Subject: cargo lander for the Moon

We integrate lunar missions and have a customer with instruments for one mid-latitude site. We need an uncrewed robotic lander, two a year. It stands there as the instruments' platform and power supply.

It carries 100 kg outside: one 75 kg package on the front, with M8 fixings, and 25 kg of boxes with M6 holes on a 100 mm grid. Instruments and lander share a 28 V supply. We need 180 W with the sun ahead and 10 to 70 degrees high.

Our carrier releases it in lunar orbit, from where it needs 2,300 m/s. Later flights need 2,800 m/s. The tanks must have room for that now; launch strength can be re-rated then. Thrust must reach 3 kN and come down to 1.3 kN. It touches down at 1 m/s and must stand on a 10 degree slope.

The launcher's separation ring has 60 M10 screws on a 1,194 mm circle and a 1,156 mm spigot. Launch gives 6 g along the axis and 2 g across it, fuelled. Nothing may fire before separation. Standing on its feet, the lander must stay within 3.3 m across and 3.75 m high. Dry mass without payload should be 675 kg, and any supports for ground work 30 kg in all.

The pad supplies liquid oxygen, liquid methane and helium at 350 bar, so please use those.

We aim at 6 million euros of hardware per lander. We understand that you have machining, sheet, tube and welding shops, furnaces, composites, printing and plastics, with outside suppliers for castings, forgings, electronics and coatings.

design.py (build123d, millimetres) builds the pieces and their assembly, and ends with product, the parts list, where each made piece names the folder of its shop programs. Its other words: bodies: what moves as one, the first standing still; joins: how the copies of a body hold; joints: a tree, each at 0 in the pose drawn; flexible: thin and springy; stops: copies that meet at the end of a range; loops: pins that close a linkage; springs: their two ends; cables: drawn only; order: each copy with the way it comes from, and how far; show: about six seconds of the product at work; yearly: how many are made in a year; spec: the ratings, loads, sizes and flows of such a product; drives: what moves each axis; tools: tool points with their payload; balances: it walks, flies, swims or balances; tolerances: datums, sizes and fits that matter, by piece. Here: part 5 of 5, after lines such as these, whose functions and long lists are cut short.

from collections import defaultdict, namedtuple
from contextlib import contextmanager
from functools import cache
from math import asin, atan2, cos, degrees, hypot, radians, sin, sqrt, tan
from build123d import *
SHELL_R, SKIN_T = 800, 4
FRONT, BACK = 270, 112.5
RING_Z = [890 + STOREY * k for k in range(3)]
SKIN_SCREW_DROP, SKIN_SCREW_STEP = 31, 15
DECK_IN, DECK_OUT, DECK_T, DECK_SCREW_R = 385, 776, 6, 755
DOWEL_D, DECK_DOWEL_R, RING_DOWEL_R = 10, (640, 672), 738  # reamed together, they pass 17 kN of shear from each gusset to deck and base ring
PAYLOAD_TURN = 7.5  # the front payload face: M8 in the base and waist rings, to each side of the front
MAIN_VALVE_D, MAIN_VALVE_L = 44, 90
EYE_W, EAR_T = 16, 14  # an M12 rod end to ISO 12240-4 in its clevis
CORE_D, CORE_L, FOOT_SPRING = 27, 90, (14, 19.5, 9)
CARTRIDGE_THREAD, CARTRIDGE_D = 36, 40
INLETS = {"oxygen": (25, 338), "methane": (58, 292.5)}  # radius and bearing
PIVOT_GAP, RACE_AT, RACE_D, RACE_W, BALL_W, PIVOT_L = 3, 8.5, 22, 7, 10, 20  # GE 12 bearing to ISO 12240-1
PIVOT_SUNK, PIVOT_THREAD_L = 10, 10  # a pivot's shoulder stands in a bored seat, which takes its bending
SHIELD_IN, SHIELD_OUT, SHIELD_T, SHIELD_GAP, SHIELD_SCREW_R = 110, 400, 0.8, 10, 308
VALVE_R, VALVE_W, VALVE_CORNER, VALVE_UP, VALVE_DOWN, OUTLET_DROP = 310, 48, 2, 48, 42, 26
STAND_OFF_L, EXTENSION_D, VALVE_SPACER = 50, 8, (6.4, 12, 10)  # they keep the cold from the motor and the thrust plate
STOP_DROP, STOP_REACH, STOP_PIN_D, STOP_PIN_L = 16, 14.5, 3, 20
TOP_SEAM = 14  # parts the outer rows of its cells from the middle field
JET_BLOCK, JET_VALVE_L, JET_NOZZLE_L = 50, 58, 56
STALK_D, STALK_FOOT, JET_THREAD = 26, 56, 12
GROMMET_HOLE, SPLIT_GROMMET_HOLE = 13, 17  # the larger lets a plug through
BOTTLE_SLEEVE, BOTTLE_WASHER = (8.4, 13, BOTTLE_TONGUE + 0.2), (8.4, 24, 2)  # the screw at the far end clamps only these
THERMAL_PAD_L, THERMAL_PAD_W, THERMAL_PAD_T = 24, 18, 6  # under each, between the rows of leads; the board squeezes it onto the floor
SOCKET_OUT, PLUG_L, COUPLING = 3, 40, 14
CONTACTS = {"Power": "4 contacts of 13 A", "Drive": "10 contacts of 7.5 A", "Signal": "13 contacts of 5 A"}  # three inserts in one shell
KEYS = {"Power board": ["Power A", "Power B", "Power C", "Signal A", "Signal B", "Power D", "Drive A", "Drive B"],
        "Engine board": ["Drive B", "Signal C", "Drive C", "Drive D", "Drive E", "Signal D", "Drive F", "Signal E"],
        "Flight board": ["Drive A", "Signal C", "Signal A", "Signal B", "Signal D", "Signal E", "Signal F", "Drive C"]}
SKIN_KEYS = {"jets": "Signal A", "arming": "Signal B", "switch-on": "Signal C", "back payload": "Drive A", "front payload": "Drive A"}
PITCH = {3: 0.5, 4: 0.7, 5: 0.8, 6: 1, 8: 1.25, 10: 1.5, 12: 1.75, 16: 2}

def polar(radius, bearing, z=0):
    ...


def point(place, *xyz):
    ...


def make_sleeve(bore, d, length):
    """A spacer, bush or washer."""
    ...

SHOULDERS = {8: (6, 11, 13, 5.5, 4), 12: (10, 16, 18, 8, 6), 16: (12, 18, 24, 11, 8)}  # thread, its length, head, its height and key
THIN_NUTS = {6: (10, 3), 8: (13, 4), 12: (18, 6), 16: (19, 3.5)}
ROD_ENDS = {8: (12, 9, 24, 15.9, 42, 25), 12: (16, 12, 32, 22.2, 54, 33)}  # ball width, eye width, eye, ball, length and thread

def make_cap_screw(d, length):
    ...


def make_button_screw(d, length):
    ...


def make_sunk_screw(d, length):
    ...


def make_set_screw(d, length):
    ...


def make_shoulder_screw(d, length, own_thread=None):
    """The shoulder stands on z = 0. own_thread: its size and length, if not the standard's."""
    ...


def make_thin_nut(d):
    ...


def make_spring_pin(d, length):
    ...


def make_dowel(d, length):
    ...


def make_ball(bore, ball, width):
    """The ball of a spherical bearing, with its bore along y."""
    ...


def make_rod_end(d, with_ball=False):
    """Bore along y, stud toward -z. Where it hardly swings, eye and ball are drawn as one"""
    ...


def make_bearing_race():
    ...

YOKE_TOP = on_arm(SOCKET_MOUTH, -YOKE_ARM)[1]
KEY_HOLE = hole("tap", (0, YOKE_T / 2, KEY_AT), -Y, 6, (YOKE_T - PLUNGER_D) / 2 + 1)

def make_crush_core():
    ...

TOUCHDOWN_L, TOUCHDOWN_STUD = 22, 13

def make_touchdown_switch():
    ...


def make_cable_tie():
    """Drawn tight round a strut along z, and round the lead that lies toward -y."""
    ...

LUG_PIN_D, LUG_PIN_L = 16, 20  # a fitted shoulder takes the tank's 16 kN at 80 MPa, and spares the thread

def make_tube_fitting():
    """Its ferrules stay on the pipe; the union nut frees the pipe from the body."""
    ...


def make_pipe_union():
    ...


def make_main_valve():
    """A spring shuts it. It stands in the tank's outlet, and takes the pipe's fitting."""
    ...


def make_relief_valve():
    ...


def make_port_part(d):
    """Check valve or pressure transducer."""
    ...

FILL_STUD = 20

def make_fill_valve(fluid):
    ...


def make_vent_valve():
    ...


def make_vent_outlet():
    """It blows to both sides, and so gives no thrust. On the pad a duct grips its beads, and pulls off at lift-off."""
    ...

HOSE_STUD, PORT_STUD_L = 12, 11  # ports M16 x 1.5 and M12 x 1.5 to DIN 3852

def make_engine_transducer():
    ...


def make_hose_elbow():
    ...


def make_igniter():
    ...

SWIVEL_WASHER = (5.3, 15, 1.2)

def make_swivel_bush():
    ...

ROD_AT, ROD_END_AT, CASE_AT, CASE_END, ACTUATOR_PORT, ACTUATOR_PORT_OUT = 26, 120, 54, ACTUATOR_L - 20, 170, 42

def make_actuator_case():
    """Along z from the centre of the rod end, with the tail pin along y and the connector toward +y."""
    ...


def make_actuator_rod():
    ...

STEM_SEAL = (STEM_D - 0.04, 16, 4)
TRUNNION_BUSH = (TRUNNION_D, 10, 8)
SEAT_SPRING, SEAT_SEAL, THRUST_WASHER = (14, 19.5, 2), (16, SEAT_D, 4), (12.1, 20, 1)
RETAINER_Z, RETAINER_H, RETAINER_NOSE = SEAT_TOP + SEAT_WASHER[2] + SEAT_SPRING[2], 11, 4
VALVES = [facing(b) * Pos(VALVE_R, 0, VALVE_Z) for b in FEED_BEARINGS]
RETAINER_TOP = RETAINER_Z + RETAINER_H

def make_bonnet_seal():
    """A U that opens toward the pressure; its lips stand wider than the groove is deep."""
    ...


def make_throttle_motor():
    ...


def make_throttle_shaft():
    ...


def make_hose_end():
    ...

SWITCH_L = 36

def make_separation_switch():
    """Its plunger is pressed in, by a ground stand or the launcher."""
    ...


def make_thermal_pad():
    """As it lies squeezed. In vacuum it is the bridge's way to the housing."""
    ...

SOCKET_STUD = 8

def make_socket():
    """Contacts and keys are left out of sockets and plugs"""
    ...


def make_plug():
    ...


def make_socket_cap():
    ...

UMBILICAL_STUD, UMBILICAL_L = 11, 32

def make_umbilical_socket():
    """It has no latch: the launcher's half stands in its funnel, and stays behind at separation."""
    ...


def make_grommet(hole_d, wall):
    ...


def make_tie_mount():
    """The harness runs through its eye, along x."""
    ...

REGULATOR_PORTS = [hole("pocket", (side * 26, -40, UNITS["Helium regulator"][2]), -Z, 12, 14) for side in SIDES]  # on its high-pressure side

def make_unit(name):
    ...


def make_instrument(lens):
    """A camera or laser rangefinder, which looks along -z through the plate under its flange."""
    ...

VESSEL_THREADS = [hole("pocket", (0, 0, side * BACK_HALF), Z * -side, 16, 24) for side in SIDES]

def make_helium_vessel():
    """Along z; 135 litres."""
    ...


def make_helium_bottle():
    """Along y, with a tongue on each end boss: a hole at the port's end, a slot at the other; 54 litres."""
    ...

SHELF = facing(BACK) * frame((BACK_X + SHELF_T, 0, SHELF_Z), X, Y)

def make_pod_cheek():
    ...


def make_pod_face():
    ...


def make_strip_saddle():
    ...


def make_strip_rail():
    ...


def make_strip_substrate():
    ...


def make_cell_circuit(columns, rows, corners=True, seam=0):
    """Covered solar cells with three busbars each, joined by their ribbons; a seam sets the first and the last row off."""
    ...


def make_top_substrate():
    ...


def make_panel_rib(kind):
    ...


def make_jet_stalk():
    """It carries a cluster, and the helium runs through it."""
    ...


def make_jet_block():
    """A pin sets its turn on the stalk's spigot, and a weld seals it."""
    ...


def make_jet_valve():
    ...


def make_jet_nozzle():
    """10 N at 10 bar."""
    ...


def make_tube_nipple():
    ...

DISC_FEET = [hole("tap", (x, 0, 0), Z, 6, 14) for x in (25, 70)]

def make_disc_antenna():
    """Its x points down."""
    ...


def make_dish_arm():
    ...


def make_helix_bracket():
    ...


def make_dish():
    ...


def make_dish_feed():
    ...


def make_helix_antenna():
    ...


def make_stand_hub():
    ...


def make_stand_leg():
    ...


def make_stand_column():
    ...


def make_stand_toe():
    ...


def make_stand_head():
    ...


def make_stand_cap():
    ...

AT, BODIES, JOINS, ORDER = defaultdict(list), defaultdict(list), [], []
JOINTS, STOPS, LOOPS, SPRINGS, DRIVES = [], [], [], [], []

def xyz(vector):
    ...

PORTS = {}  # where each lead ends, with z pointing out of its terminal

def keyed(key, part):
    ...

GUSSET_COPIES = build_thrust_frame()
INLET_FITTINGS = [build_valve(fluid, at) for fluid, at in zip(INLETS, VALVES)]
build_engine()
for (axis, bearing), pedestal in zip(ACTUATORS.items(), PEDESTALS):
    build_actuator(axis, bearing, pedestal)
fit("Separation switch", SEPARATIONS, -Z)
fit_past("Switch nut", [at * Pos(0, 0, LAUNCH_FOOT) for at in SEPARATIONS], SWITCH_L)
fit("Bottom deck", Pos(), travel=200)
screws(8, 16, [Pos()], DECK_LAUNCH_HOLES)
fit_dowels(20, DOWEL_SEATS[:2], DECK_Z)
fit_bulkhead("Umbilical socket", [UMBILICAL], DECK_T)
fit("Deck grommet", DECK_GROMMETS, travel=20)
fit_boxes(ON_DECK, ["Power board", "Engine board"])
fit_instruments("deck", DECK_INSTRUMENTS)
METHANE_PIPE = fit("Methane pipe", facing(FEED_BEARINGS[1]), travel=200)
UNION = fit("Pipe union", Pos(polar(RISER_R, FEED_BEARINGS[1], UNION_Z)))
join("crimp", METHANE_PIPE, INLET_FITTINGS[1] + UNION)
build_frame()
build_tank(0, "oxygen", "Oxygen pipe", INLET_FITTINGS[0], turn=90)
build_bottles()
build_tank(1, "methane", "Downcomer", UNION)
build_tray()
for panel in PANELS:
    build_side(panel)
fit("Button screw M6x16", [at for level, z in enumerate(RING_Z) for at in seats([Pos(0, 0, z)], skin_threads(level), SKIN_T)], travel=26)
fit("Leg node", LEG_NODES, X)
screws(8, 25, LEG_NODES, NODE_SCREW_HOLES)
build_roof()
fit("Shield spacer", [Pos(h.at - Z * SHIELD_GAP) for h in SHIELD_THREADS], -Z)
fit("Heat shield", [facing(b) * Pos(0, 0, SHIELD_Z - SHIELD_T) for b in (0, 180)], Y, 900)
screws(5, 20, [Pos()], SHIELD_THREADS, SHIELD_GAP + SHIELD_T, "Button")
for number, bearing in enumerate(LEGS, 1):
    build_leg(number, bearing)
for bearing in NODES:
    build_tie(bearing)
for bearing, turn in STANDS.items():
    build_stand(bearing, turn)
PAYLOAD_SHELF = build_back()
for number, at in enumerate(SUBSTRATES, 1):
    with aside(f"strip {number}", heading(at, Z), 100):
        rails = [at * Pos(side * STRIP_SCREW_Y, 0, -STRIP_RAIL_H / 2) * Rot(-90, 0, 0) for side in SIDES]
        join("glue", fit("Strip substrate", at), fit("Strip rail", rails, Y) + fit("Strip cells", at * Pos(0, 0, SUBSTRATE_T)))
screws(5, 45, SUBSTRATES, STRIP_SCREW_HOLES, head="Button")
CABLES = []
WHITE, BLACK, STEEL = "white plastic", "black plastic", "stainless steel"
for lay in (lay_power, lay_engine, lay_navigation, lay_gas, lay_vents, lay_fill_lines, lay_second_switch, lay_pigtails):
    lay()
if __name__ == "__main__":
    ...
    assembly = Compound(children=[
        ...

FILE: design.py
        *[at * make_pod_cheek() for at in AT["Pod cheek"]],  # Pod cheek
        *[at * make_pod_face() for at in AT["Pod face"]],  # Pod face
        *[at * make_strip_saddle() for at in AT["Strip saddle"]],  # Strip saddle
        *[at * make_strip_rail() for at in AT["Strip rail"]],  # Strip rail
        *[at * make_strip_substrate() for at in AT["Strip substrate"]],  # Strip substrate
        *[at * make_top_substrate() for at in AT["Roof substrate"]],  # Roof substrate
        *[at * make_panel_rib("side") for at in AT["Panel rib"]],  # Panel rib
        *[at * make_panel_rib("middle") for at in AT["Middle rib"]],  # Middle rib
        *[at * make_jet_stalk() for at in AT["Jet stalk"]],  # Jet stalk
        *[at * make_jet_block() for at in AT["Jet block"]],  # Jet block
        *[at * make_jet_nozzle() for at in AT["Jet nozzle"]],  # Jet nozzle
        *[at * make_dish() for at in AT["Dish"]],  # Dish
        *[at * make_dish_arm() for at in AT["Dish arm"]],  # Dish arm
        *[at * make_helix_bracket() for at in AT["Helix bracket"]],  # Helix bracket
        *[at * make_stand_hub() for at in AT["Stand hub"]],  # Stand hub
        *[at * make_stand_leg() for at in AT["Stand leg"]],  # Stand leg
        *[at * make_stand_toe() for at in AT["Stand toe"]],  # Stand toe
        *[at * make_stand_column() for at in AT["Stand column"]],  # Stand column
        *[at * make_stand_head() for at in AT["Stand head"]],  # Stand head
        *[at * make_stand_cap() for at in AT["Stand cap"]],  # Stand cap
        *[at * make_bearing_race() for at in AT["Bearing race"]],  # Bearing race
        *[at * make_ball(12, 18, BALL_W) for at in AT["Bearing ball"]],  # Bearing ball
        *[at * make_actuator_case() for at in AT["Actuator case"]],  # Actuator case
        *[at * make_actuator_rod() for at in AT["Actuator rod"]],  # Actuator rod
        *[at * make_rod_end(8) for at in AT["Rod end M8"]],  # Rod end M8
        *[at * make_ball(8, ROD_ENDS[8][3], ROD_ENDS[8][0]) for at in AT["Rod end ball M8"]],  # Rod end ball M8
        *[at * make_rod_end(12) for at in AT["Foot rod end"]],  # Foot rod end
        *[at * make_ball(12, ROD_ENDS[12][3], EYE_W) for at in AT["Foot rod end ball"]],  # Foot rod end ball
        *[at * make_rod_end(12, True) for at in AT["Strut rod end"]],  # Strut rod end
        *[at * make_swivel_bush() for at in AT["Swivel bush"]],  # Swivel bush
        *[at * make_sleeve(*TRUNNION_BUSH) for at in AT["Trunnion bush"]],  # Trunnion bush
        *[at * make_bonnet_seal() for at in AT["Bonnet seal"]],  # Bonnet seal
        *[at * make_sleeve(*STEM_SEAL) for at in AT["Stem seal"]],  # Stem seal
        *[at * make_sleeve(*SEAT_SPRING) for at in AT["Seat spring"]],  # Seat spring
        *[at * make_throttle_motor() for at in AT["Throttle motor"]],  # Throttle motor
        *[at * make_throttle_shaft() for at in AT["Throttle motor shaft"]],  # Throttle motor shaft
        *[at * make_tube_fitting() for at in AT["Tube fitting"]],  # Tube fitting
        *[at * make_pipe_union() for at in AT["Pipe union"]],  # Pipe union
        *[at * make_hose_end() for at in AT["Hose end"]],  # Hose end
        *[at * make_hose_elbow() for at in AT["Hose elbow"]],  # Hose elbow
        *[at * make_igniter() for at in AT["Igniter"]],  # Igniter
        *[at * make_engine_transducer() for at in AT["Engine transducer"]],  # Engine transducer
        *[at * make_relief_valve() for at in AT["Relief valve"]],  # Relief valve
        *[at * make_main_valve() for at in AT["Main valve"]],  # Main valve
        *[at * make_vent_valve() for at in AT["Vent valve"]],  # Vent valve
        *[at * make_vent_outlet() for at in AT["Vent outlet"]],  # Vent outlet
        *[at * make_fill_valve("oxygen") for at in AT["Oxygen fill valve"]],  # Oxygen fill valve
        *[at * make_fill_valve("methane") for at in AT["Methane fill valve"]],  # Methane fill valve
        *[at * make_port_part(16) for at in AT["Check valve"]],  # Check valve
        *[at * make_port_part(19) for at in AT["Pressure transducer"]],  # Pressure transducer
        *[at * make_helium_vessel() for at in AT["Helium vessel"]],  # Helium vessel
        *[at * make_helium_bottle() for at in AT["Helium bottle"]],  # Helium bottle
        *[at * make_unit("Helium regulator") for at in AT["Helium regulator"]],  # Helium regulator
        *[at * make_port_part(18) for at in AT["Helium fill valve"]],  # Helium fill valve
        *[at * make_port_part(19) for at in AT["Helium transducer"]],  # Helium transducer
        *[at * make_jet_valve() for at in AT["Jet valve"]],  # Jet valve
        *[at * make_tube_nipple() for at in AT["Tube nipple"]],  # Tube nipple
        *[at * make_unit("Battery") for at in AT["Battery"]],  # Battery
        *[at * make_unit("Solar regulator") for at in AT["Solar regulator"]],  # Solar regulator
        *[at * make_unit("Inertial unit") for at in AT["Inertial unit"]],  # Inertial unit
        *[at * make_unit("Sensor junction") for at in AT["Sensor junction"]],  # Sensor junction
        *[at * make_unit("Radio") for at in AT["Radio"]],  # Radio
        *[at * make_unit("Star tracker") for at in AT["Star tracker"]],  # Star tracker
        *[at * make_instrument(24) for at in AT["Navigation camera"]],  # Navigation camera
        *[at * make_instrument(40) for at in AT["Laser rangefinder"]],  # Laser rangefinder
        *[at * make_separation_switch() for at in AT["Separation switch"]],  # Separation switch
        *[at * make_touchdown_switch() for at in AT["Touchdown switch"]],  # Touchdown switch
        *[at * make_socket() for at in AT["Power socket A"]],  # Power socket A
        *[at * make_socket() for at in AT["Power socket B"]],  # Power socket B
        *[at * make_socket() for at in AT["Power socket C"]],  # Power socket C
        *[at * make_socket() for at in AT["Power socket D"]],  # Power socket D
        *[at * make_socket() for at in AT["Drive socket A"]],  # Drive socket A
        *[at * make_socket() for at in AT["Drive socket B"]],  # Drive socket B
        *[at * make_socket() for at in AT["Drive socket C"]],  # Drive socket C
        *[at * make_socket() for at in AT["Drive socket D"]],  # Drive socket D
        *[at * make_socket() for at in AT["Drive socket E"]],  # Drive socket E
        *[at * make_socket() for at in AT["Drive socket F"]],  # Drive socket F
        *[at * make_socket() for at in AT["Signal socket A"]],  # Signal socket A
        *[at * make_socket() for at in AT["Signal socket B"]],  # Signal socket B
        *[at * make_socket() for at in AT["Signal socket C"]],  # Signal socket C
        *[at * make_socket() for at in AT["Signal socket D"]],  # Signal socket D
        *[at * make_socket() for at in AT["Signal socket E"]],  # Signal socket E
        *[at * make_socket() for at in AT["Signal socket F"]],  # Signal socket F
        *[at * make_plug() for at in AT["Power plug A"]],  # Power plug A
        *[at * make_plug() for at in AT["Power plug B"]],  # Power plug B
        *[at * make_plug() for at in AT["Power plug C"]],  # Power plug C
        *[at * make_plug() for at in AT["Power plug D"]],  # Power plug D
        *[at * make_plug() for at in AT["Drive plug A"]],  # Drive plug A
        *[at * make_plug() for at in AT["Drive plug B"]],  # Drive plug B
        *[at * make_plug() for at in AT["Drive plug C"]],  # Drive plug C
        *[at * make_plug() for at in AT["Drive plug D"]],  # Drive plug D
        *[at * make_plug() for at in AT["Drive plug E"]],  # Drive plug E
        *[at * make_plug() for at in AT["Drive plug F"]],  # Drive plug F
        *[at * make_plug() for at in AT["Signal plug A"]],  # Signal plug A
        *[at * make_plug() for at in AT["Signal plug B"]],  # Signal plug B
        *[at * make_plug() for at in AT["Signal plug C"]],  # Signal plug C
        *[at * make_plug() for at in AT["Signal plug D"]],  # Signal plug D
        *[at * make_plug() for at in AT["Signal plug E"]],  # Signal plug E
        *[at * make_plug() for at in AT["Signal plug F"]],  # Signal plug F
        *[at * make_umbilical_socket() for at in AT["Umbilical socket"]],  # Umbilical socket
        *[at * make_plug() for at in AT["Arming plug"]],  # Arming plug
        *[at * make_plug() for at in AT["Switch-on plug"]],  # Switch-on plug
        *[at * make_socket_cap() for at in AT["Socket cap"]],  # Socket cap
        *[at * make_crush_core() for at in AT["Crush core"]],  # Crush core
        *[at * make_sleeve(*FOOT_SPRING) for at in AT["Foot spring"]],  # Foot spring
        *[at * make_thermal_pad() for at in AT["Thermal pad"]],  # Thermal pad
        *[at * make_cell_circuit(2, 14) for at in AT["Strip cells"]],  # Strip cells
        *[at * make_cell_circuit(7, 7, False, TOP_SEAM) for at in AT["Roof cells"]],  # Roof cells
        *[at * make_disc_antenna() for at in AT["Disc antenna"]],  # Disc antenna
        *[at * make_helix_antenna() for at in AT["Helix antenna"]],  # Helix antenna
        *[at * make_dish_feed() for at in AT["Dish feed"]],  # Dish feed
        *[at * make_sleeve(5.3, 10, SHIELD_GAP) for at in AT["Shield spacer"]],  # Shield spacer
        *[at * make_sleeve(*VALVE_SPACER) for at in AT["Valve spacer"]],  # Valve spacer
        *[at * make_grommet(GROMMET_HOLE, SKIN_T) for at in AT["Skin grommet"]],  # Skin grommet
        *[at * make_grommet(SPLIT_GROMMET_HOLE, SKIN_T) for at in AT["Split grommet"]],  # Split grommet
        *[at * make_grommet(SPLIT_GROMMET_HOLE, DECK_T) for at in AT["Deck grommet"]],  # Deck grommet
        *[at * make_tie_mount() for at in AT["Harness mount"]],  # Harness mount
        *[at * make_cable_tie() for at in AT["Cable tie"]],  # Cable tie
        *[at * make_thin_nut(12) for at in AT["Switch nut"]],  # Switch nut
        *[at * make_thin_nut(16) for at in AT["Bulkhead nut"]],  # Bulkhead nut
        *[at * make_sleeve(*SEAT_SEAL) for at in AT["Seat seal"]],  # Seat seal
        *[at * make_sleeve(*THRUST_WASHER) for at in AT["Thrust washer"]],  # Thrust washer
        *[at * make_sleeve(*SWIVEL_WASHER) for at in AT["Swivel washer"]],  # Swivel washer
        *[at * make_sleeve(*BOTTLE_WASHER) for at in AT["Bottle washer"]],  # Bottle washer
        *[at * make_button_screw(3, 8) for at in AT["Button screw M3x8"]],  # Button screw M3x8
        *[at * make_button_screw(5, 6) for at in AT["Button screw M5x6"]],  # Button screw M5x6
        *[at * make_button_screw(5, 12) for at in AT["Button screw M5x12"]],  # Button screw M5x12
        *[at * make_button_screw(5, 20) for at in AT["Button screw M5x20"]],  # Button screw M5x20
        *[at * make_button_screw(5, 45) for at in AT["Button screw M5x45"]],  # Button screw M5x45
        *[at * make_button_screw(6, 12) for at in AT["Button screw M6x12"]],  # Button screw M6x12
        *[at * make_button_screw(6, 16) for at in AT["Button screw M6x16"]],  # Button screw M6x16
        *[at * make_cap_screw(3, 8) for at in AT["Cap screw M3x8"]],  # Cap screw M3x8
        *[at * make_cap_screw(4, 90) for at in AT["Cap screw M4x90"]],  # Cap screw M4x90
        *[at * make_cap_screw(5, 10) for at in AT["Cap screw M5x10"]],  # Cap screw M5x10
        *[at * make_cap_screw(5, 12) for at in AT["Cap screw M5x12"]],  # Cap screw M5x12
        *[at * make_cap_screw(5, 16) for at in AT["Cap screw M5x16"]],  # Cap screw M5x16
        *[at * make_cap_screw(6, 16) for at in AT["Cap screw M6x16"]],  # Cap screw M6x16
        *[at * make_cap_screw(6, 20) for at in AT["Cap screw M6x20"]],  # Cap screw M6x20
        *[at * make_cap_screw(6, 25) for at in AT["Cap screw M6x25"]],  # Cap screw M6x25
        *[at * make_cap_screw(6, 35) for at in AT["Cap screw M6x35"]],  # Cap screw M6x35
        *[at * make_cap_screw(6, 45) for at in AT["Cap screw M6x45"]],  # Cap screw M6x45
        *[at * make_cap_screw(6, 30) for at in AT["Cap screw M6x30"]],  # Cap screw M6x30
        *[at * make_cap_screw(8, 16) for at in AT["Cap screw M8x16"]],  # Cap screw M8x16
        *[at * make_cap_screw(8, 20) for at in AT["Cap screw M8x20"]],  # Cap screw M8x20
        *[at * make_cap_screw(8, 25) for at in AT["Cap screw M8x25"]],  # Cap screw M8x25
        *[at * make_cap_screw(8, 40) for at in AT["Cap screw M8x40"]],  # Cap screw M8x40
        *[at * make_cap_screw(10, 20) for at in AT["Cap screw M10x20"]],  # Cap screw M10x20
        *[at * make_cap_screw(10, 25) for at in AT["Cap screw M10x25"]],  # Cap screw M10x25
        *[at * make_cap_screw(10, 50) for at in AT["Cap screw M10x50"]],  # Cap screw M10x50
        *[at * make_shoulder_screw(LUG_PIN_D, LUG_PIN_L) for at in AT["Tank screw"]],  # Tank screw
        *[at * make_cap_screw(16, 30) for at in AT["Cap screw M16x30"]],  # Cap screw M16x30
        *[at * make_set_screw(6, 20) for at in AT["Set screw M6x20"]],  # Set screw M6x20
        *[at * make_shoulder_screw(8, 30) for at in AT["Shoulder screw 8x30"]],  # Shoulder screw 8x30
        *[at * make_shoulder_screw(12, PIVOT_L + PIVOT_SUNK, (8, PIVOT_THREAD_L)) for at in AT["Pivot screw"]],  # Pivot screw
        *[at * make_shoulder_screw(12, 30) for at in AT["Shoulder screw 12x30"]],  # Shoulder screw 12x30
        *[at * make_shoulder_screw(12, 40) for at in AT["Shoulder screw 12x40"]],  # Shoulder screw 12x40
        *[at * make_spring_pin(3, 10) for at in AT["Spring pin 3x10"]],  # Spring pin 3x10
        *[at * make_spring_pin(STOP_PIN_D, STOP_PIN_L) for at in AT["Spring pin 3x20"]],  # Spring pin 3x20
        *[at * make_spring_pin(4, 30) for at in AT["Spring pin 4x30"]],  # Spring pin 4x30
        *[at * make_spring_pin(4, 40) for at in AT["Spring pin 4x40"]],  # Spring pin 4x40
        *[at * make_spring_pin(4, 50) for at in AT["Spring pin 4x50"]],  # Spring pin 4x50
        *[at * make_dowel(DOWEL_D, 20) for at in AT["Dowel 10x20"]],  # Dowel 10x20
        *[at * make_dowel(DOWEL_D, 30) for at in AT["Dowel 10x30"]],  # Dowel 10x30
        *[at * make_sunk_screw(4, 12) for at in AT["Sunk screw M4x12"]],  # Sunk screw M4x12
        *[at * make_thin_nut(6) for at in AT["Thin nut M6"]],  # Thin nut M6
        *[at * make_thin_nut(8) for at in AT["Thin nut M8"]],  # Thin nut M8
        *[at * make_thin_nut(12) for at in AT["Thin nut M12"]],  # Thin nut M12
    ])


# ---------------------------------------------------------------- product

AL_SHEET, AL_BAR, AL_STRONG = "aluminium 5052-H32", "aluminium 6061-T6", "aluminium 7075-T6"
STAINLESS, STAINLESS_SHEET, STAND_STEEL = "stainless steel 316", "stainless steel 304", "structural steel S355"
BLACK_PAINT, WHITE_PAINT, SILVER_PAINT, ANODISED, POLISHED, CELLS = "black paint", "white paint", "silver paint", "anodised aluminium", "polished aluminium", "#14161f plastic"
PIVOT_BEARING = "spherical plain bearing GE 12, stainless, PTFE-lined, 12 x 22 x 10"
ACTUATOR = "linear actuator 28 V 3 A, DC motor and ball screw, 890 N, 48 mm stroke between end stops, 35 mm/s, with LVDT and spring-applied brake 0.3 A that holds 1500 N"
GEAR_MOTOR = "planetary gear motor 36 mm, 28 V 2.5 A, 100:1, 3 N m, 60 rpm, with absolute angle sensor on its output and 15 W heater with thermostat"
TITANIUM, BRONZE = "titanium grade 2", "phosphor bronze"
ROD_END_M8, ROD_END_M12 = "stainless rod end M8 to ISO 12240-4, PTFE-lined, 10 kN", "rod end M12 to ISO 12240-4, 17-4 PH stainless, PTFE-lined, 38 kN"


def male(d, pitch, start, end):
    return {"male": True, "d": d, "pitch": pitch, "from": [0, 0, start], "to": [0, 0, end]}


def female(d, pitch, start, end):
    return {**male(d, pitch, start, end), "male": False}


def port(h):
    return {"male": False, "d": h.d, "pitch": h.pitch, "from": xyz(h.at), "to": xyz(h.at + h.along * h.depth)}


def made(folder, material, finish, *threads):
    return {"folder": folder, "material": material, "finish": finish, **({"threads": list(threads)} if threads else {})}


def bought(name, grams, material=STAINLESS, finish=STEEL, threads=None):
    return {"bought": name, "grams": grams, "material": material, "finish": finish, **({"threads": threads} if threads else {})}


def shoulder_screw(d, length, grams):
    thread, thread_l = SHOULDERS[d][:2]
    return bought(f"shoulder screw {d} x {length}, M{thread}, ISO 7379, 12.9", grams, "alloy steel 42CrMo4", "blackened steel", [male(thread, PITCH[thread], -3, -thread_l)])


def connector(part, key, grams, threads):
    insert, letter = key.split()
    return bought(f"miniature aerospace circular {part}, coupling M14 x 1, {CONTACTS[insert]}, key {letter}", grams, AL_BAR, "nickel", threads)


def throttles(angle):
    return {f"{fluid} throttle": angle for fluid in INLETS}


PORT_STUD = [male(12, 1.5, 0, -PORT_STUD_L)]  # to DIN 3852; each part that screws into a port comes with its metal seal
SOCKET_THREADS, PLUG_THREADS = [male(16, 1.5, 0, -SOCKET_STUD), male(COUPLING, 1, SOCKET_OUT, SOCKET_OUT + 10)], [female(COUPLING, 1, 0, 10)]
# The payload of 100 kg is shared between the front face and the shelf. The centre of mass then lies 16 from the engine's axis, which is
# 1 degree at the gimbal with empty tanks.
PAYLOADS = [{"on": "Front panel-1", "at": xyz(polar(SHELL_R, FRONT + PAYLOAD_TURN, RING_Z[1] - SKIN_SCREW_DROP)), "payload_kg": 75},
            {"on": PAYLOAD_SHELF, "at": xyz(point(SHELF, -380, -130, 0)), "payload_kg": 25}]

product = {
    "name": "Lunar lander on its ground stands",
    "yearly": 2,
    "pieces": {
        "Front panel": made("front_panel", AL_SHEET, BLACK_PAINT),
        "Right panel": made("right_panel", AL_SHEET, BLACK_PAINT),
        "Back panel": made("back_panel", AL_SHEET, BLACK_PAINT),
        "Left panel": made("left_panel", AL_SHEET, BLACK_PAINT),
        "Lattice rib": made("lattice_rib", AL_SHEET, BLACK_PAINT),
        "Hatch cover": made("hatch_cover", AL_SHEET, "gold"),
        "Cover rib": made("cover_rib", AL_SHEET, "gold"),
        "Base ring": made("base_ring", AL_BAR, BLACK_PAINT),
        "Waist ring": made("waist_ring", AL_BAR, BLACK_PAINT),
        "Top ring": made("top_ring", AL_BAR, BLACK_PAINT),
        "Post": made("post", AL_BAR, BLACK_PAINT),
        "Cable rail": made("cable_rail", AL_SHEET, BLACK_PAINT),
        "Tray hanger": made("tray_hanger", AL_BAR, BLACK_PAINT),
        "Harness tray": made("harness_tray", AL_SHEET, BLACK_PAINT),
        "Bottom deck": made("bottom_deck", AL_SHEET, BLACK_PAINT),
        "Top deck": made("top_deck", AL_SHEET, BLACK_PAINT),
        "Launch ring": made("launch_ring", AL_BAR, BLACK_PAINT),
        "Gusset": made("gusset", AL_BAR, BLACK_PAINT),
        "Thrust plate": made("thrust_plate", AL_BAR, BLACK_PAINT),
        "Thrust strut": made("thrust_strut", AL_BAR, BLACK_PAINT),
        "Heat shield": made("heat_shield", STAINLESS_SHEET, STEEL),
        "Tank dome": made("tank_dome", AL_BAR, "aluminium"),
        "Tank barrel": made("tank_barrel", AL_BAR, "aluminium"),
        "Dome insulation": made("dome_insulation", "foam", SILVER_PAINT),
        "Barrel insulation": made("barrel_insulation", "foam", SILVER_PAINT),
        "Slosh baffle": made("slosh_baffle", AL_SHEET, "aluminium"),
        "Vortex vane": made("vortex_vane", AL_SHEET, "aluminium"),
        "Tank boss": made("tank_boss", AL_BAR, "aluminium"),
        "Tank lug": made("tank_lug", AL_BAR, "aluminium"),
        "Tank bipod": made("tank_bipod", TITANIUM, "titanium"),
        "Bipod toe": made("bipod_toe", TITANIUM, "titanium"),
        "Oxygen pipe": made("oxygen_pipe", STAINLESS, STEEL),
        "Methane pipe": made("methane_pipe", STAINLESS, STEEL),
        "Downcomer": made("downcomer", STAINLESS, STEEL),
        "Chamber": made("chamber", STAINLESS, STEEL),
        "Chamber liner": made("chamber_liner", "copper", "copper"),
        "Coolant manifold": made("coolant_manifold", STAINLESS, STEEL),
        "Liner sleeve": made("liner_sleeve", STAINLESS, STEEL),
        "Throat shell": made("throat_shell", STAINLESS, STEEL),
        "Injector": made("injector", STAINLESS, STEEL),
        "Injector head": made("injector_head", STAINLESS, STEEL),
        "Valve body": made("valve_body", STAINLESS, STEEL),
        "Valve ball": made("valve_ball", STAINLESS, STEEL),
        "Valve bonnet": made("valve_bonnet", BRONZE, "bronze"),
        "Motor stand-off": made("motor_stand_off", "phenolic laminate", "brown plastic"),
        "Stem extension": made("stem_extension", STAINLESS, STEEL),
        "Nozzle": made("nozzle", STAINLESS_SHEET, "blackened steel"),
        "Nozzle jacket": made("nozzle_jacket", STAINLESS_SHEET, "blackened steel"),
        "Bell wire": made("bell_wire", STAINLESS_SHEET, "blackened steel"),
        "Valve seat": made("valve_seat", "PTFE", WHITE),
        "Seat washer": made("seat_washer", STAINLESS, STEEL),

        "Seat retainer": made("seat_retainer", BRONZE, "bronze", male(24, 1.5, RETAINER_Z + RETAINER_NOSE + 1, RETAINER_TOP)),
        "Engine plate": made("engine_plate", AL_BAR, ANODISED),
        "Fork post": made("fork_post", AL_BAR, ANODISED),
        "Gimbal ring": made("gimbal_ring", AL_BAR, ANODISED),
        "Pillow block": made("pillow_block", AL_BAR, ANODISED),
        "Swivel fork": made("swivel_fork", AL_BAR, ANODISED),
        "Actuator pedestal": made("actuator_pedestal", AL_STRONG, ANODISED),
        "Pivot spacer": made("pivot_spacer", STAINLESS, STEEL),
        "Fork spacer": made("fork_spacer", STAINLESS, STEEL),
        "Pad spacer": made("pad_spacer", STAINLESS, STEEL),
        "Leg node": made("leg_node", AL_BAR, ANODISED),
        "Leg strut": made("leg_strut", AL_STRONG, BLACK_PAINT),
        "Leg tie": made("leg_tie", AL_BAR, BLACK_PAINT),
        "Strut plug": made("strut_plug", AL_BAR, ANODISED),
        "Tie end": made("tie_end", AL_STRONG, ANODISED),
        "Tie collar": made("tie_collar", AL_BAR, ANODISED),
        "Foot yoke": made("foot_yoke", AL_STRONG, BLACK_PAINT, female(CARTRIDGE_THREAD, 1.5, YOKE_TOP, YOKE_TOP - 18), port(KEY_HOLE)),
        "Plunger": made("plunger", STAINLESS, STEEL),
        "Crush cartridge": made("crush_cartridge", AL_BAR, BLACK_PAINT, male(CARTRIDGE_THREAD, 1.5, YOKE_TOP - 3, YOKE_TOP - 15)),
        "Footpad": made("footpad", AL_SHEET, ANODISED),
        "Pad hub": made("pad_hub", AL_BAR, ANODISED),
        "Housing": made("housing", AL_BAR, ANODISED),
        "Housing lid": made("housing_lid", AL_SHEET, ANODISED),
        "Power board": made("power_board", "FR4", "green plastic"),
        "Engine board": made("engine_board", "FR4", "green plastic"),
        "Flight board": made("flight_board", "FR4", "green plastic"),
        "Back saddle": made("back_saddle", AL_BAR, BLACK_PAINT),
        "Vessel frame": made("vessel_frame", AL_SHEET, ANODISED),
        "Vessel brace": made("vessel_brace", AL_SHEET, ANODISED),
        "Bottle arm": made("bottle_arm", AL_BAR, BLACK_PAINT),
        "Bottle sleeve": made("bottle_sleeve", STAINLESS, STEEL),
        "Equipment shelf": made("equipment_shelf", AL_BAR, WHITE_PAINT),
        "Pod cheek": made("pod_cheek", AL_BAR, ANODISED),
        "Pod face": made("pod_face", AL_SHEET, ANODISED),
        "Strip saddle": made("strip_saddle", AL_BAR, BLACK_PAINT),
        "Strip rail": made("strip_rail", AL_BAR, BLACK_PAINT),
        "Strip substrate": made("strip_substrate", AL_SHEET, ANODISED),
        "Roof substrate": made("roof_substrate", AL_SHEET, ANODISED),
        "Panel rib": made("panel_rib", AL_BAR, BLACK_PAINT),
        "Middle rib": made("middle_rib", AL_BAR, BLACK_PAINT),
        "Jet stalk": made("jet_stalk", AL_BAR, ANODISED),
        "Jet block": made("jet_block", AL_BAR, ANODISED),
        "Jet nozzle": made("jet_nozzle", STAINLESS, STEEL, male(JET_THREAD, 1.5, -3, -15)),
        "Dish": made("dish", AL_SHEET, ANODISED),
        "Dish arm": made("dish_arm", AL_BAR, ANODISED),
        "Helix bracket": made("helix_bracket", AL_BAR, ANODISED),
        "Stand hub": made("stand_hub", STAND_STEEL, BLACK_PAINT),
        "Stand leg": made("stand_leg", STAND_STEEL, BLACK_PAINT),
        "Stand toe": made("stand_toe", STAND_STEEL, BLACK_PAINT),
        "Stand column": made("stand_column", STAND_STEEL, BLACK_PAINT),
        "Stand head": made("stand_head", STAND_STEEL, BLACK_PAINT),
        "Stand cap": made("stand_cap", STAND_STEEL, BLACK_PAINT),
        "Bearing race": bought(PIVOT_BEARING, 9),
        "Bearing ball": bought(PIVOT_BEARING, 8),
        "Actuator case": bought(ACTUATOR, 1300, AL_BAR, ANODISED),
        "Actuator rod": bought(ACTUATOR, 200, threads=[female(8, 1.25, ROD_AT, ROD_AT + 18)]),
        "Rod end M8": bought(ROD_END_M8, 21.7, threads=[male(8, 1.25, -17, -42)]),
        "Rod end ball M8": bought(ROD_END_M8, 10.3),
        "Foot rod end": bought(ROD_END_M12, 59, threads=[male(12, 1.75, -21, -54)]),
        "Foot rod end ball": bought(ROD_END_M12, 26),
        "Strut rod end": bought("strut end M12 to ISO 12240-4, 17-4 PH stainless, high-torque liner, 38 kN", 85, threads=[male(12, 1.75, -21, -54)]),  # the tie loads it across
        "Swivel bush": bought("wrapped bronze-backed PTFE flange bush 12 x 14 x 15, oversize for an H7 bore", 6.5, BRONZE, "bronze"),
        "Trunnion bush": bought("wrapped composite bush 8 x 10 x 8, stainless back, oversize for an H7 bore", 1.6),
        "Bonnet seal": bought("spring-energised PTFE face seal 25 x 30 x 2.35", 1, "PTFE", WHITE) | {"flexible": True},
        "Stem seal": bought("spring-energised PTFE lip seal 12 x 16 x 4", 1, "PTFE", WHITE),
        "Seat spring": bought("wave spring, stainless, 14 x 19.5, free length 3.5, 60 N at 2", 1),
        "Throttle motor": bought(GEAR_MOTOR, 560),
        "Throttle motor shaft": bought(GEAR_MOTOR, 10),
        "Tube fitting": bought("twin-ferrule tube fitting 19 mm with union nut, M24 x 1.5 with captive metal seal, stainless, cryogenic", 130, threads=[male(24, 1.5, 0, -13)]),
        "Pipe union": bought("twin-ferrule tube union 19 mm with two union nuts, stainless, cryogenic", 130),
        "Hose end": bought("end fitting of a close-pitch braided metal hose DN 12, flexing radius 110, M16 x 1.5 with captive metal seal", 70, threads=[male(16, 1.5, 0, -HOSE_STUD)]),
        "Hose elbow": bought("swivel elbow of a close-pitch braided metal hose DN 12, long neck, M16 x 1.5 with captive metal seal", 170, threads=[male(16, 1.5, 0, -HOSE_STUD)]),
        "Igniter": bought("spark igniter with built-in exciter, 28 V 1.5 A, long neck, M14 x 1.25", 180, threads=[male(14, 1.25, 0, -18)]),
        "Engine transducer": bought("cryogenic pressure and temperature transducer 0 to 16 bar, 28 V, RS-485, long neck, M12 x 1.5", 110, threads=PORT_STUD),
        "Relief valve": bought("cryogenic relief valve 12 bar, M24 x 1.5", 330, threads=[male(24, 1.5, 0, -13)]),
        "Main valve": bought("cryogenic coaxial solenoid valve DN 14, normally closed, relieves back to the tank, 28 V 0.5 A, M24 x 1.5", 800,
                             threads=[male(24, 1.5, 0, -13), female(24, 1.5, MAIN_VALVE_L, MAIN_VALVE_L - 15)]),
        "Vent valve": bought("cryogenic solenoid vent valve DN 8, normally closed, 28 V 0.4 A, M12 x 1.5", 350, threads=PORT_STUD),
        "Vent outlet": bought("bulkhead vent tee for 12 mm tube, beaded for a pull-off ground duct, M16 x 1.5, stainless", 90, threads=[male(16, 1.5, 0, -FILL_STUD)]),
        "Oxygen fill valve": bought("self-closing liquid oxygen fill and drain coupling, nose 16 with two lugs, lanyard release, for 8 mm tube, bulkhead M16 x 1.5", 130,
                                    threads=[male(16, 1.5, 0, -FILL_STUD)]),
        "Methane fill valve": bought("self-closing liquid methane fill and drain coupling, nose 22 with three lugs, lanyard release, for 8 mm tube, bulkhead M16 x 1.5", 200,
                                     threads=[male(16, 1.5, 0, -FILL_STUD)]),
        "Check valve": bought("helium check valve for 8 mm tube, M12 x 1.5", 80, threads=PORT_STUD),
        "Pressure transducer": bought("cryogenic pressure and temperature transducer 0 to 16 bar, 5 V, M12 x 1.5", 100, threads=PORT_STUD),
        "Helium vessel": bought("composite overwrapped helium vessel 135 l, 350 bar, in a gold foil blanket", 26000, "carbon fibre composite", "gold", [port(h._replace(pitch=2)) for h in VESSEL_THREADS]),
        "Helium bottle": bought("composite overwrapped helium vessel 54 l, 350 bar, with one fixed and one slotted, PTFE-coated tongue, in a silver foil blanket", 10500, "carbon fibre composite", POLISHED),
        "Helium regulator": bought("two-stage helium regulator 350 to 10 bar, with filter, relief and three normally closed 28 V 0.3 A valves: supply, tanks and jets", 3900,
                                   threads=[port(h._replace(pitch=1.5)) for h in REGULATOR_PORTS]),
        "Helium fill valve": bought("self-closing helium fill and drain coupling, 350 bar, with cap, M12 x 1.5", 100, threads=PORT_STUD),
        "Helium transducer": bought("pressure transducer 0 to 400 bar, 28 V, RS-485, M12 x 1.5", 100, threads=PORT_STUD),
        "Jet valve": bought("cold gas solenoid valve, normally closed, 28 V 0.4 A, M12 x 1.5", 190, threads=[male(12, 1.5, 0, -11.5), female(12, 1.5, JET_VALVE_L, JET_VALVE_L - 17)]),
        "Tube nipple": bought("tube nipple 8 mm, M12 x 1.5 to DIN 3852 with captive metal seal, hexagon 17, stainless", 27, threads=[male(12, 1.5, 0, -11.5)]),
        "Battery": bought("lithium-ion battery pack in an aluminium case, 28 V 750 Wh, with protection circuit, thermistor and heater", 6000, AL_BAR, ANODISED),
        "Solar regulator": bought("solar charge regulator, three tracked buck-boost inputs 15 to 60 V, limits itself to 300 W, for a 28 V lithium-ion battery", 900, AL_BAR, BLACK_PAINT),
        "Inertial unit": bought("inertial measurement unit 28 V 12 W", 750, AL_BAR, BLACK_PAINT),
        "Sensor junction": bought("remote input and output box, eight sensor ports and two 0.5 A valve outputs, 28 V, RS-485", 550, AL_BAR, BLACK_PAINT),
        "Radio": bought("S-band transponder with antenna switch, 28 V 35 W", 1500, AL_BAR, WHITE_PAINT),
        "Star tracker": bought("star tracker with sun shade, 28 V 2 W", 600, AL_BAR, WHITE_PAINT),
        "Navigation camera": bought("navigation camera with its own image processor, 28 V 6 W, RS-485", 450, AL_BAR, BLACK_PAINT),
        "Laser rangefinder": bought("laser rangefinder 28 V 8 W, with enable line", 500, AL_BAR, BLACK_PAINT),
        "Separation switch": bought("two-pole plunger separation switch M12 x 1, 6 mm travel, closes 3 mm out, 28 V 1 A", 30, threads=[male(12, 1, 1, SWITCH_L - 6)]),
        "Touchdown switch": bought("inductive proximity switch M8 x 1, 28 V", 15, threads=[male(8, 1, 0, -TOUCHDOWN_STUD)]),
        **{keyed(key, "socket"): connector("panel socket with M16 x 1.5 thread", key, 14, SOCKET_THREADS) for keys in KEYS.values() for key in keys},
        **{keyed(key, "plug"): connector("cable plug", key, 16, PLUG_THREADS) for keys in KEYS.values() for key in keys},
        "Arming plug": connector("plug with wire bridge", SKIN_KEYS["arming"], 16, PLUG_THREADS) | {"finish": "red paint"},
        "Switch-on plug": connector("plug with wire bridge", SKIN_KEYS["switch-on"], 16, PLUG_THREADS) | {"finish": "green paint"},
        "Socket cap": bought("screw cap for a miniature aerospace circular socket, M14 x 1", 4, AL_BAR, "nickel", PLUG_THREADS),
        "Umbilical socket": bought("rise-off umbilical connector, floating insert with 10 contacts of 7.5 A, parts at 30 N, bulkhead M16 x 1.5", 30, AL_BAR, "nickel",
                                   [male(16, 1.5, 0, -UMBILICAL_STUD)]),
        "Crush core": bought("pre-crushed aluminium honeycomb core 27 x 90 with end sheets, 105 kg per cubic metre, 2 kN over 65 mm", 6, AL_SHEET, "aluminium"),
        "Foot spring": bought("crest-to-crest wave spring, stainless, 14 x 19.5, free length 14, 40 N at 9, 80 N at 4", 3),
        "Thermal pad": bought(f"soft silicone thermal gap pad {THERMAL_PAD_L} x {THERMAL_PAD_W} x {THERMAL_PAD_T}, 6 W/mK, insulating, low outgassing, self-adhesive on one side", 8,
                              "silicone", "grey rubber"),
        "Strip cells": bought("solar cell circuit, 28 covered tiles on an insulating film, 34 V off load, 150 W", 900, "glass", CELLS),
        "Roof cells": bought("solar cell circuit, 45 covered tiles on an insulating film, 34 V off load, 240 W", 1450, "glass", CELLS),
        "Disc antenna": bought("S-band low-gain patch antenna, 190 mm", 700, AL_BAR, WHITE_PAINT, [port(h) for h in DISC_FEET]),
        "Helix antenna": bought("S-band low-gain helix antenna with M8 stud", 120, AL_BAR, WHITE_PAINT, [male(8, 1.25, 0, -15)]),
        "Dish feed": bought("S-band splash-plate feed with M8 stud", 160, AL_BAR, ANODISED, [male(8, 1.25, 0, -17)]),
        "Shield spacer": bought("aluminium round spacer M5 x 10, plain, outside 10", 1.5, AL_BAR, "aluminium"),
        "Valve spacer": bought("glass-epoxy insulating spacer M6 x 10, plain, outside 12", 1.5, "FR4", "green plastic"),
        "Skin grommet": bought("silicone grommet for a 13 hole in a 4 wall, bore 8.5", 1, "silicone", "black rubber"),
        "Split grommet": bought("split silicone grommet for a 17 hole in a 4 wall, bore 8.5", 2, "silicone", "black rubber"),
        "Deck grommet": bought("split silicone grommet for a 17 hole in a 6 wall, bore 8.5", 2, "silicone", "black rubber"),
        "Harness mount": bought("harness stand-off with tie and M5 stud, 30 high", 3, "PA6-GF30", WHITE, [male(5, 0.8, 0, -SKIN_T)]),
        "Cable tie": bought("cable tie 3.6 x 200, nylon, 180 N", 1, "PA6", BLACK) | {"flexible": True},
        "Switch nut": bought("fine-thread lock nut M12 x 1, stainless", 8, threads=[female(12, 1, 0, THIN_NUTS[12][1])]),
        "Bulkhead nut": bought("bulkhead lock nut M16 x 1.5, stainless", 3, threads=[female(16, 1.5, 0, THIN_NUTS[16][1])]),
        "Seat seal": bought("spring-energised PTFE lip seal 16 x 20 x 4", 1, "PTFE", WHITE),
        "Thrust washer": bought("PTFE-faced bronze thrust washer 12 x 20 x 1", 1.6, BRONZE, "bronze"),
        "Swivel washer": bought("large washer M5 to ISO 7093, stainless", 1.5),
        "Bottle washer": bought("large washer M8 to ISO 7093, stainless", 6),
        "Button screw M3x8": {"bought": "ISO7380 M3x8"},
        "Button screw M5x6": {"bought": "ISO7380 M5x6"},
        "Button screw M5x12": {"bought": "ISO7380 M5x12"},
        "Button screw M5x20": {"bought": "ISO7380 M5x20"},
        "Button screw M5x45": {"bought": "ISO7380 M5x45"},
        "Button screw M6x12": {"bought": "ISO7380 M6x12"},
        "Button screw M6x16": {"bought": "ISO7380 M6x16"},
        "Cap screw M3x8": {"bought": "ISO4762 M3x8"},
        "Cap screw M4x90": {"bought": "ISO4762 M4x90", "material": STAINLESS, "finish": STEEL},
        "Cap screw M5x10": {"bought": "ISO4762 M5x10"},
        "Cap screw M5x12": {"bought": "ISO4762 M5x12"},
        "Cap screw M5x16": {"bought": "ISO4762 M5x16"},
        "Cap screw M6x16": {"bought": "ISO4762 M6x16"},
        "Cap screw M6x20": {"bought": "ISO4762 M6x20"},
        "Cap screw M6x25": {"bought": "ISO4762 M6x25", "material": STAINLESS, "finish": STEEL},
        "Cap screw M6x35": {"bought": "ISO4762 M6x35", "material": STAINLESS, "finish": STEEL},
        "Cap screw M6x45": {"bought": "ISO4762 M6x45", "material": STAINLESS, "finish": STEEL},
        "Cap screw M6x30": {"bought": "ISO4762 M6x30", "material": STAINLESS, "finish": STEEL},
        "Cap screw M8x16": {"bought": "ISO4762 M8x16"},
        "Cap screw M8x20": {"bought": "ISO4762 M8x20"},
        "Cap screw M8x25": {"bought": "ISO4762 M8x25"},
        "Cap screw M8x40": {"bought": "ISO4762 M8x40"},
        "Cap screw M10x20": {"bought": "ISO4762 M10x20"},
        "Cap screw M10x25": {"bought": "ISO4762 M10x25"},
        "Cap screw M10x50": {"bought": "ISO4762 M10x50"},
        "Tank screw": bought("shoulder screw 16 x 20, M12, ISO 7379, austenitic stainless A4-80 for cryogenic service", 80, threads=[male(12, 1.75, -3, -SHOULDERS[LUG_PIN_D][1])]),
        "Cap screw M16x30": {"bought": "ISO4762 M16x30"},
        "Set screw M6x20": {"bought": "ISO4026 M6x20"},
        "Shoulder screw 8x30": shoulder_screw(8, 30, 19),
        "Pivot screw": bought("precision shoulder screw 12 x 30 with M8 x 10 thread, 17-4 PH stainless, tightened to 7 N m", 43, threads=[male(8, 1.25, -1, -PIVOT_THREAD_L)]),
        "Shoulder screw 12x30": shoulder_screw(12, 30, 49),
        "Shoulder screw 12x40": shoulder_screw(12, 40, 58),
        "Spring pin 3x10": bought("stainless spring pin 3 x 10 to ISO 8752", 0.3, "stainless spring steel 301"),
        "Spring pin 3x20": bought("stainless spring pin 3 x 20 to ISO 8752", 0.7, "stainless spring steel 301"),
        "Spring pin 4x30": bought("stainless spring pin 4 x 30 to ISO 8752", 1.8, "stainless spring steel 301"),
        "Spring pin 4x40": bought("stainless spring pin 4 x 40 to ISO 8752", 2.4, "stainless spring steel 301"),
        "Spring pin 4x50": bought("stainless spring pin 4 x 50 to ISO 8752", 3, "stainless spring steel 301"),
        "Dowel 10x20": {"bought": "ISO2338 10x20"},
        "Dowel 10x30": {"bought": "ISO2338 10x30"},
        "Sunk screw M4x12": {"bought": "ISO10642 M4x12"},
        "Thin nut M6": {"bought": "ISO4035 M6"},
        "Thin nut M8": {"bought": "ISO4035 M8"},
        "Thin nut M12": {"bought": "ISO4035 M12"},
    },
    "bodies": {"body": ["Thrust plate-1"], **BODIES},
    "joins": JOINS,
    "tolerances": {"together": [["Bottom deck", "Gusset"], ["Bottom deck", "Base ring"], ["Base ring", "Gusset"]]},  # the dowels' holes
    "joints": JOINTS,
    "stops": STOPS,
    "loops": LOOPS,
    "springs": SPRINGS,
    "drives": DRIVES,
    "tools": PAYLOADS,
    "balances": True,  # it flies; on the ground it also stands without power
    # Rail     Source                                                    Volts  Amps  Reaches
    # BUS      two batteries (power J1), solar regulator (J2),           28     20    the power board
    #          ground supply through the umbilical socket (J3)
    # FLIGHT   BUS, through relay K2 and a 5 A fuse                      28     5     flight J1, by the first trunk cable (power J7)
    # PAYLOAD  BUS, through relay K2 and a 3 A fuse                      28     3     the two payload sockets (power J6)
    # SERVICE  BUS, through relay K2 and a 4 A fuse                      28     4     engine J1 (power J8): processor, sensors, heaters, vent valves
    # ENGINE   BUS, through relays K1, K3, 15 A fuse                     28     15    engine J1 (power J8): motors, brakes, main valves, igniter
    # JETS     BUS, through relays K1, K3, 4 A fuse                      28     4     flight J1, by the first trunk cable (power J7)
    # +5V      converter on the engine board, from SERVICE               5      0.5   its processor, the LVDTs and the angle sensors
    # +3V3     converter on the flight board                             3.3    0.5   its processor and links
    # The two strips and the roof panel have an input each of the solar regulator, which limits the charge.
    # Off: without the switch-on plug (power J5) K2 is open, and nothing draws on the batteries. With the plug in, it stays open until the ground
    # closes its loop in the umbilical (power J3), or a separation switch closes its second pole (J4, J5): so the lander waits off, and wakes as it parts.
    # Stop: the contacts of K1 and K3 lie in series, and each coil has a separation switch of its own (power J4 and J5), so that one faulty switch
    # or relay fires nothing. The arming plug (J5) lies in series with both coils. Any of the three cuts ENGINE and JETS.
    # The arming plug is drawn in place, but goes in only on the launcher: lifted off its stands, the lander has both switches out.
    # The main valves, the jet valves and the helium valves then shut by their springs, and the brakes hold the gimbal, as they do during launch.
    # Yaw and pitch actuators, 3 A: a DRV8871 each, limit 3.5 A; LVDT to an analogue input; one cable each from engine J3 and J4.
    # Their brakes, 0.3 A: released together by a fifth DRV8871, through the same cables.
    # Methane and oxygen throttle motors, 2.5 A: a DRV8871 each, limit 2.9 A; angle sensor to an analogue input; heater, 0.55 A, on SERVICE;
    # one cable each from engine J5 and J7.
    # Main valves, 0.5 A: opened together by a low-side MOSFET; a branch each from the plugs of engine J5 and J7.
    # Igniter, 1.5 A: a low-side MOSFET, cable from engine J6. There is no fan.
    # Helium supply, tank and jet valves, 0.3 A: on JETS, a low-side MOSFET each, by a branch from the plug of flight J2. The tank valve is shut
    # to coast and to vent; the others shut off a creeping regulator or a leaking jet.
    # Six touchdown switches, two tank transducers and two vent valves: a lead each to the sensor junction, and one cable from it to engine J8.
    # Three engine transducers (chamber, oxygen and hot methane before the injector): on the link, by a branch each from the plug of engine J8.
    # They prove the ignition, and close the loops of thrust and mixture; the methane's temperature guards the liner.
    # Sixteen jet valves, 0.4 A: a low-side MOSFET each; one cable a cluster from flight J4 to J7.
    # RS-485 from flight J2 to engine J2 (second trunk cable), with branches to the umbilical and the payload sockets.
    # From flight J3 (third trunk cable): the inertial unit on a link of its own, and the lower camera and rangefinder. From J8: the radio on a link
    # of its own, the star trackers, the pod and the helium transducer. Cameras and trackers have processors of their own, and send only positions.
    # The rangefinders fire only on the LASER line of J3 and J8. Five coaxial cables run from the radio to the antennas.
    "cables": CABLES,
    "order": ORDER,
    "show": [{"move": throttles(90), "seconds": 0.7},
             {"move": {"pitch": 12}, "seconds": 0.7},
             {"move": {"pitch": 0, "yaw": 12}, "seconds": 0.7},
             {"move": {"pitch": -12, "yaw": 0}, "seconds": 0.7},
             {"move": {"pitch": 0, "yaw": -12, **throttles(60)}, "seconds": 0.7},
             {"move": {"yaw": 0, **throttles(35)}, "seconds": 0.7},
             {"move": {**{f"crush {n}": 45 for n in range(1, 7)}, **{f"pad {n}.tilt": 8 for n in range(1, 7)}}, "seconds": 1},
             {"move": throttles(0), "seconds": 0.7}],
    "spec": {"grams": 705000, "volts": 28,
             "flows": [{"of": f"liquid {fluid}", "bar": 10, "in": xyz(point(at, 0, 0, VALVE_UP)), "out": xyz(point(PORTS[fluid]["outlet"], 0, 0, -6)),
                        "open": {f"{fluid} throttle": 90}, "shut": {f"{fluid} throttle": 0}, "bore": 10} for fluid, at in zip(INLETS, VALVES)]},
}
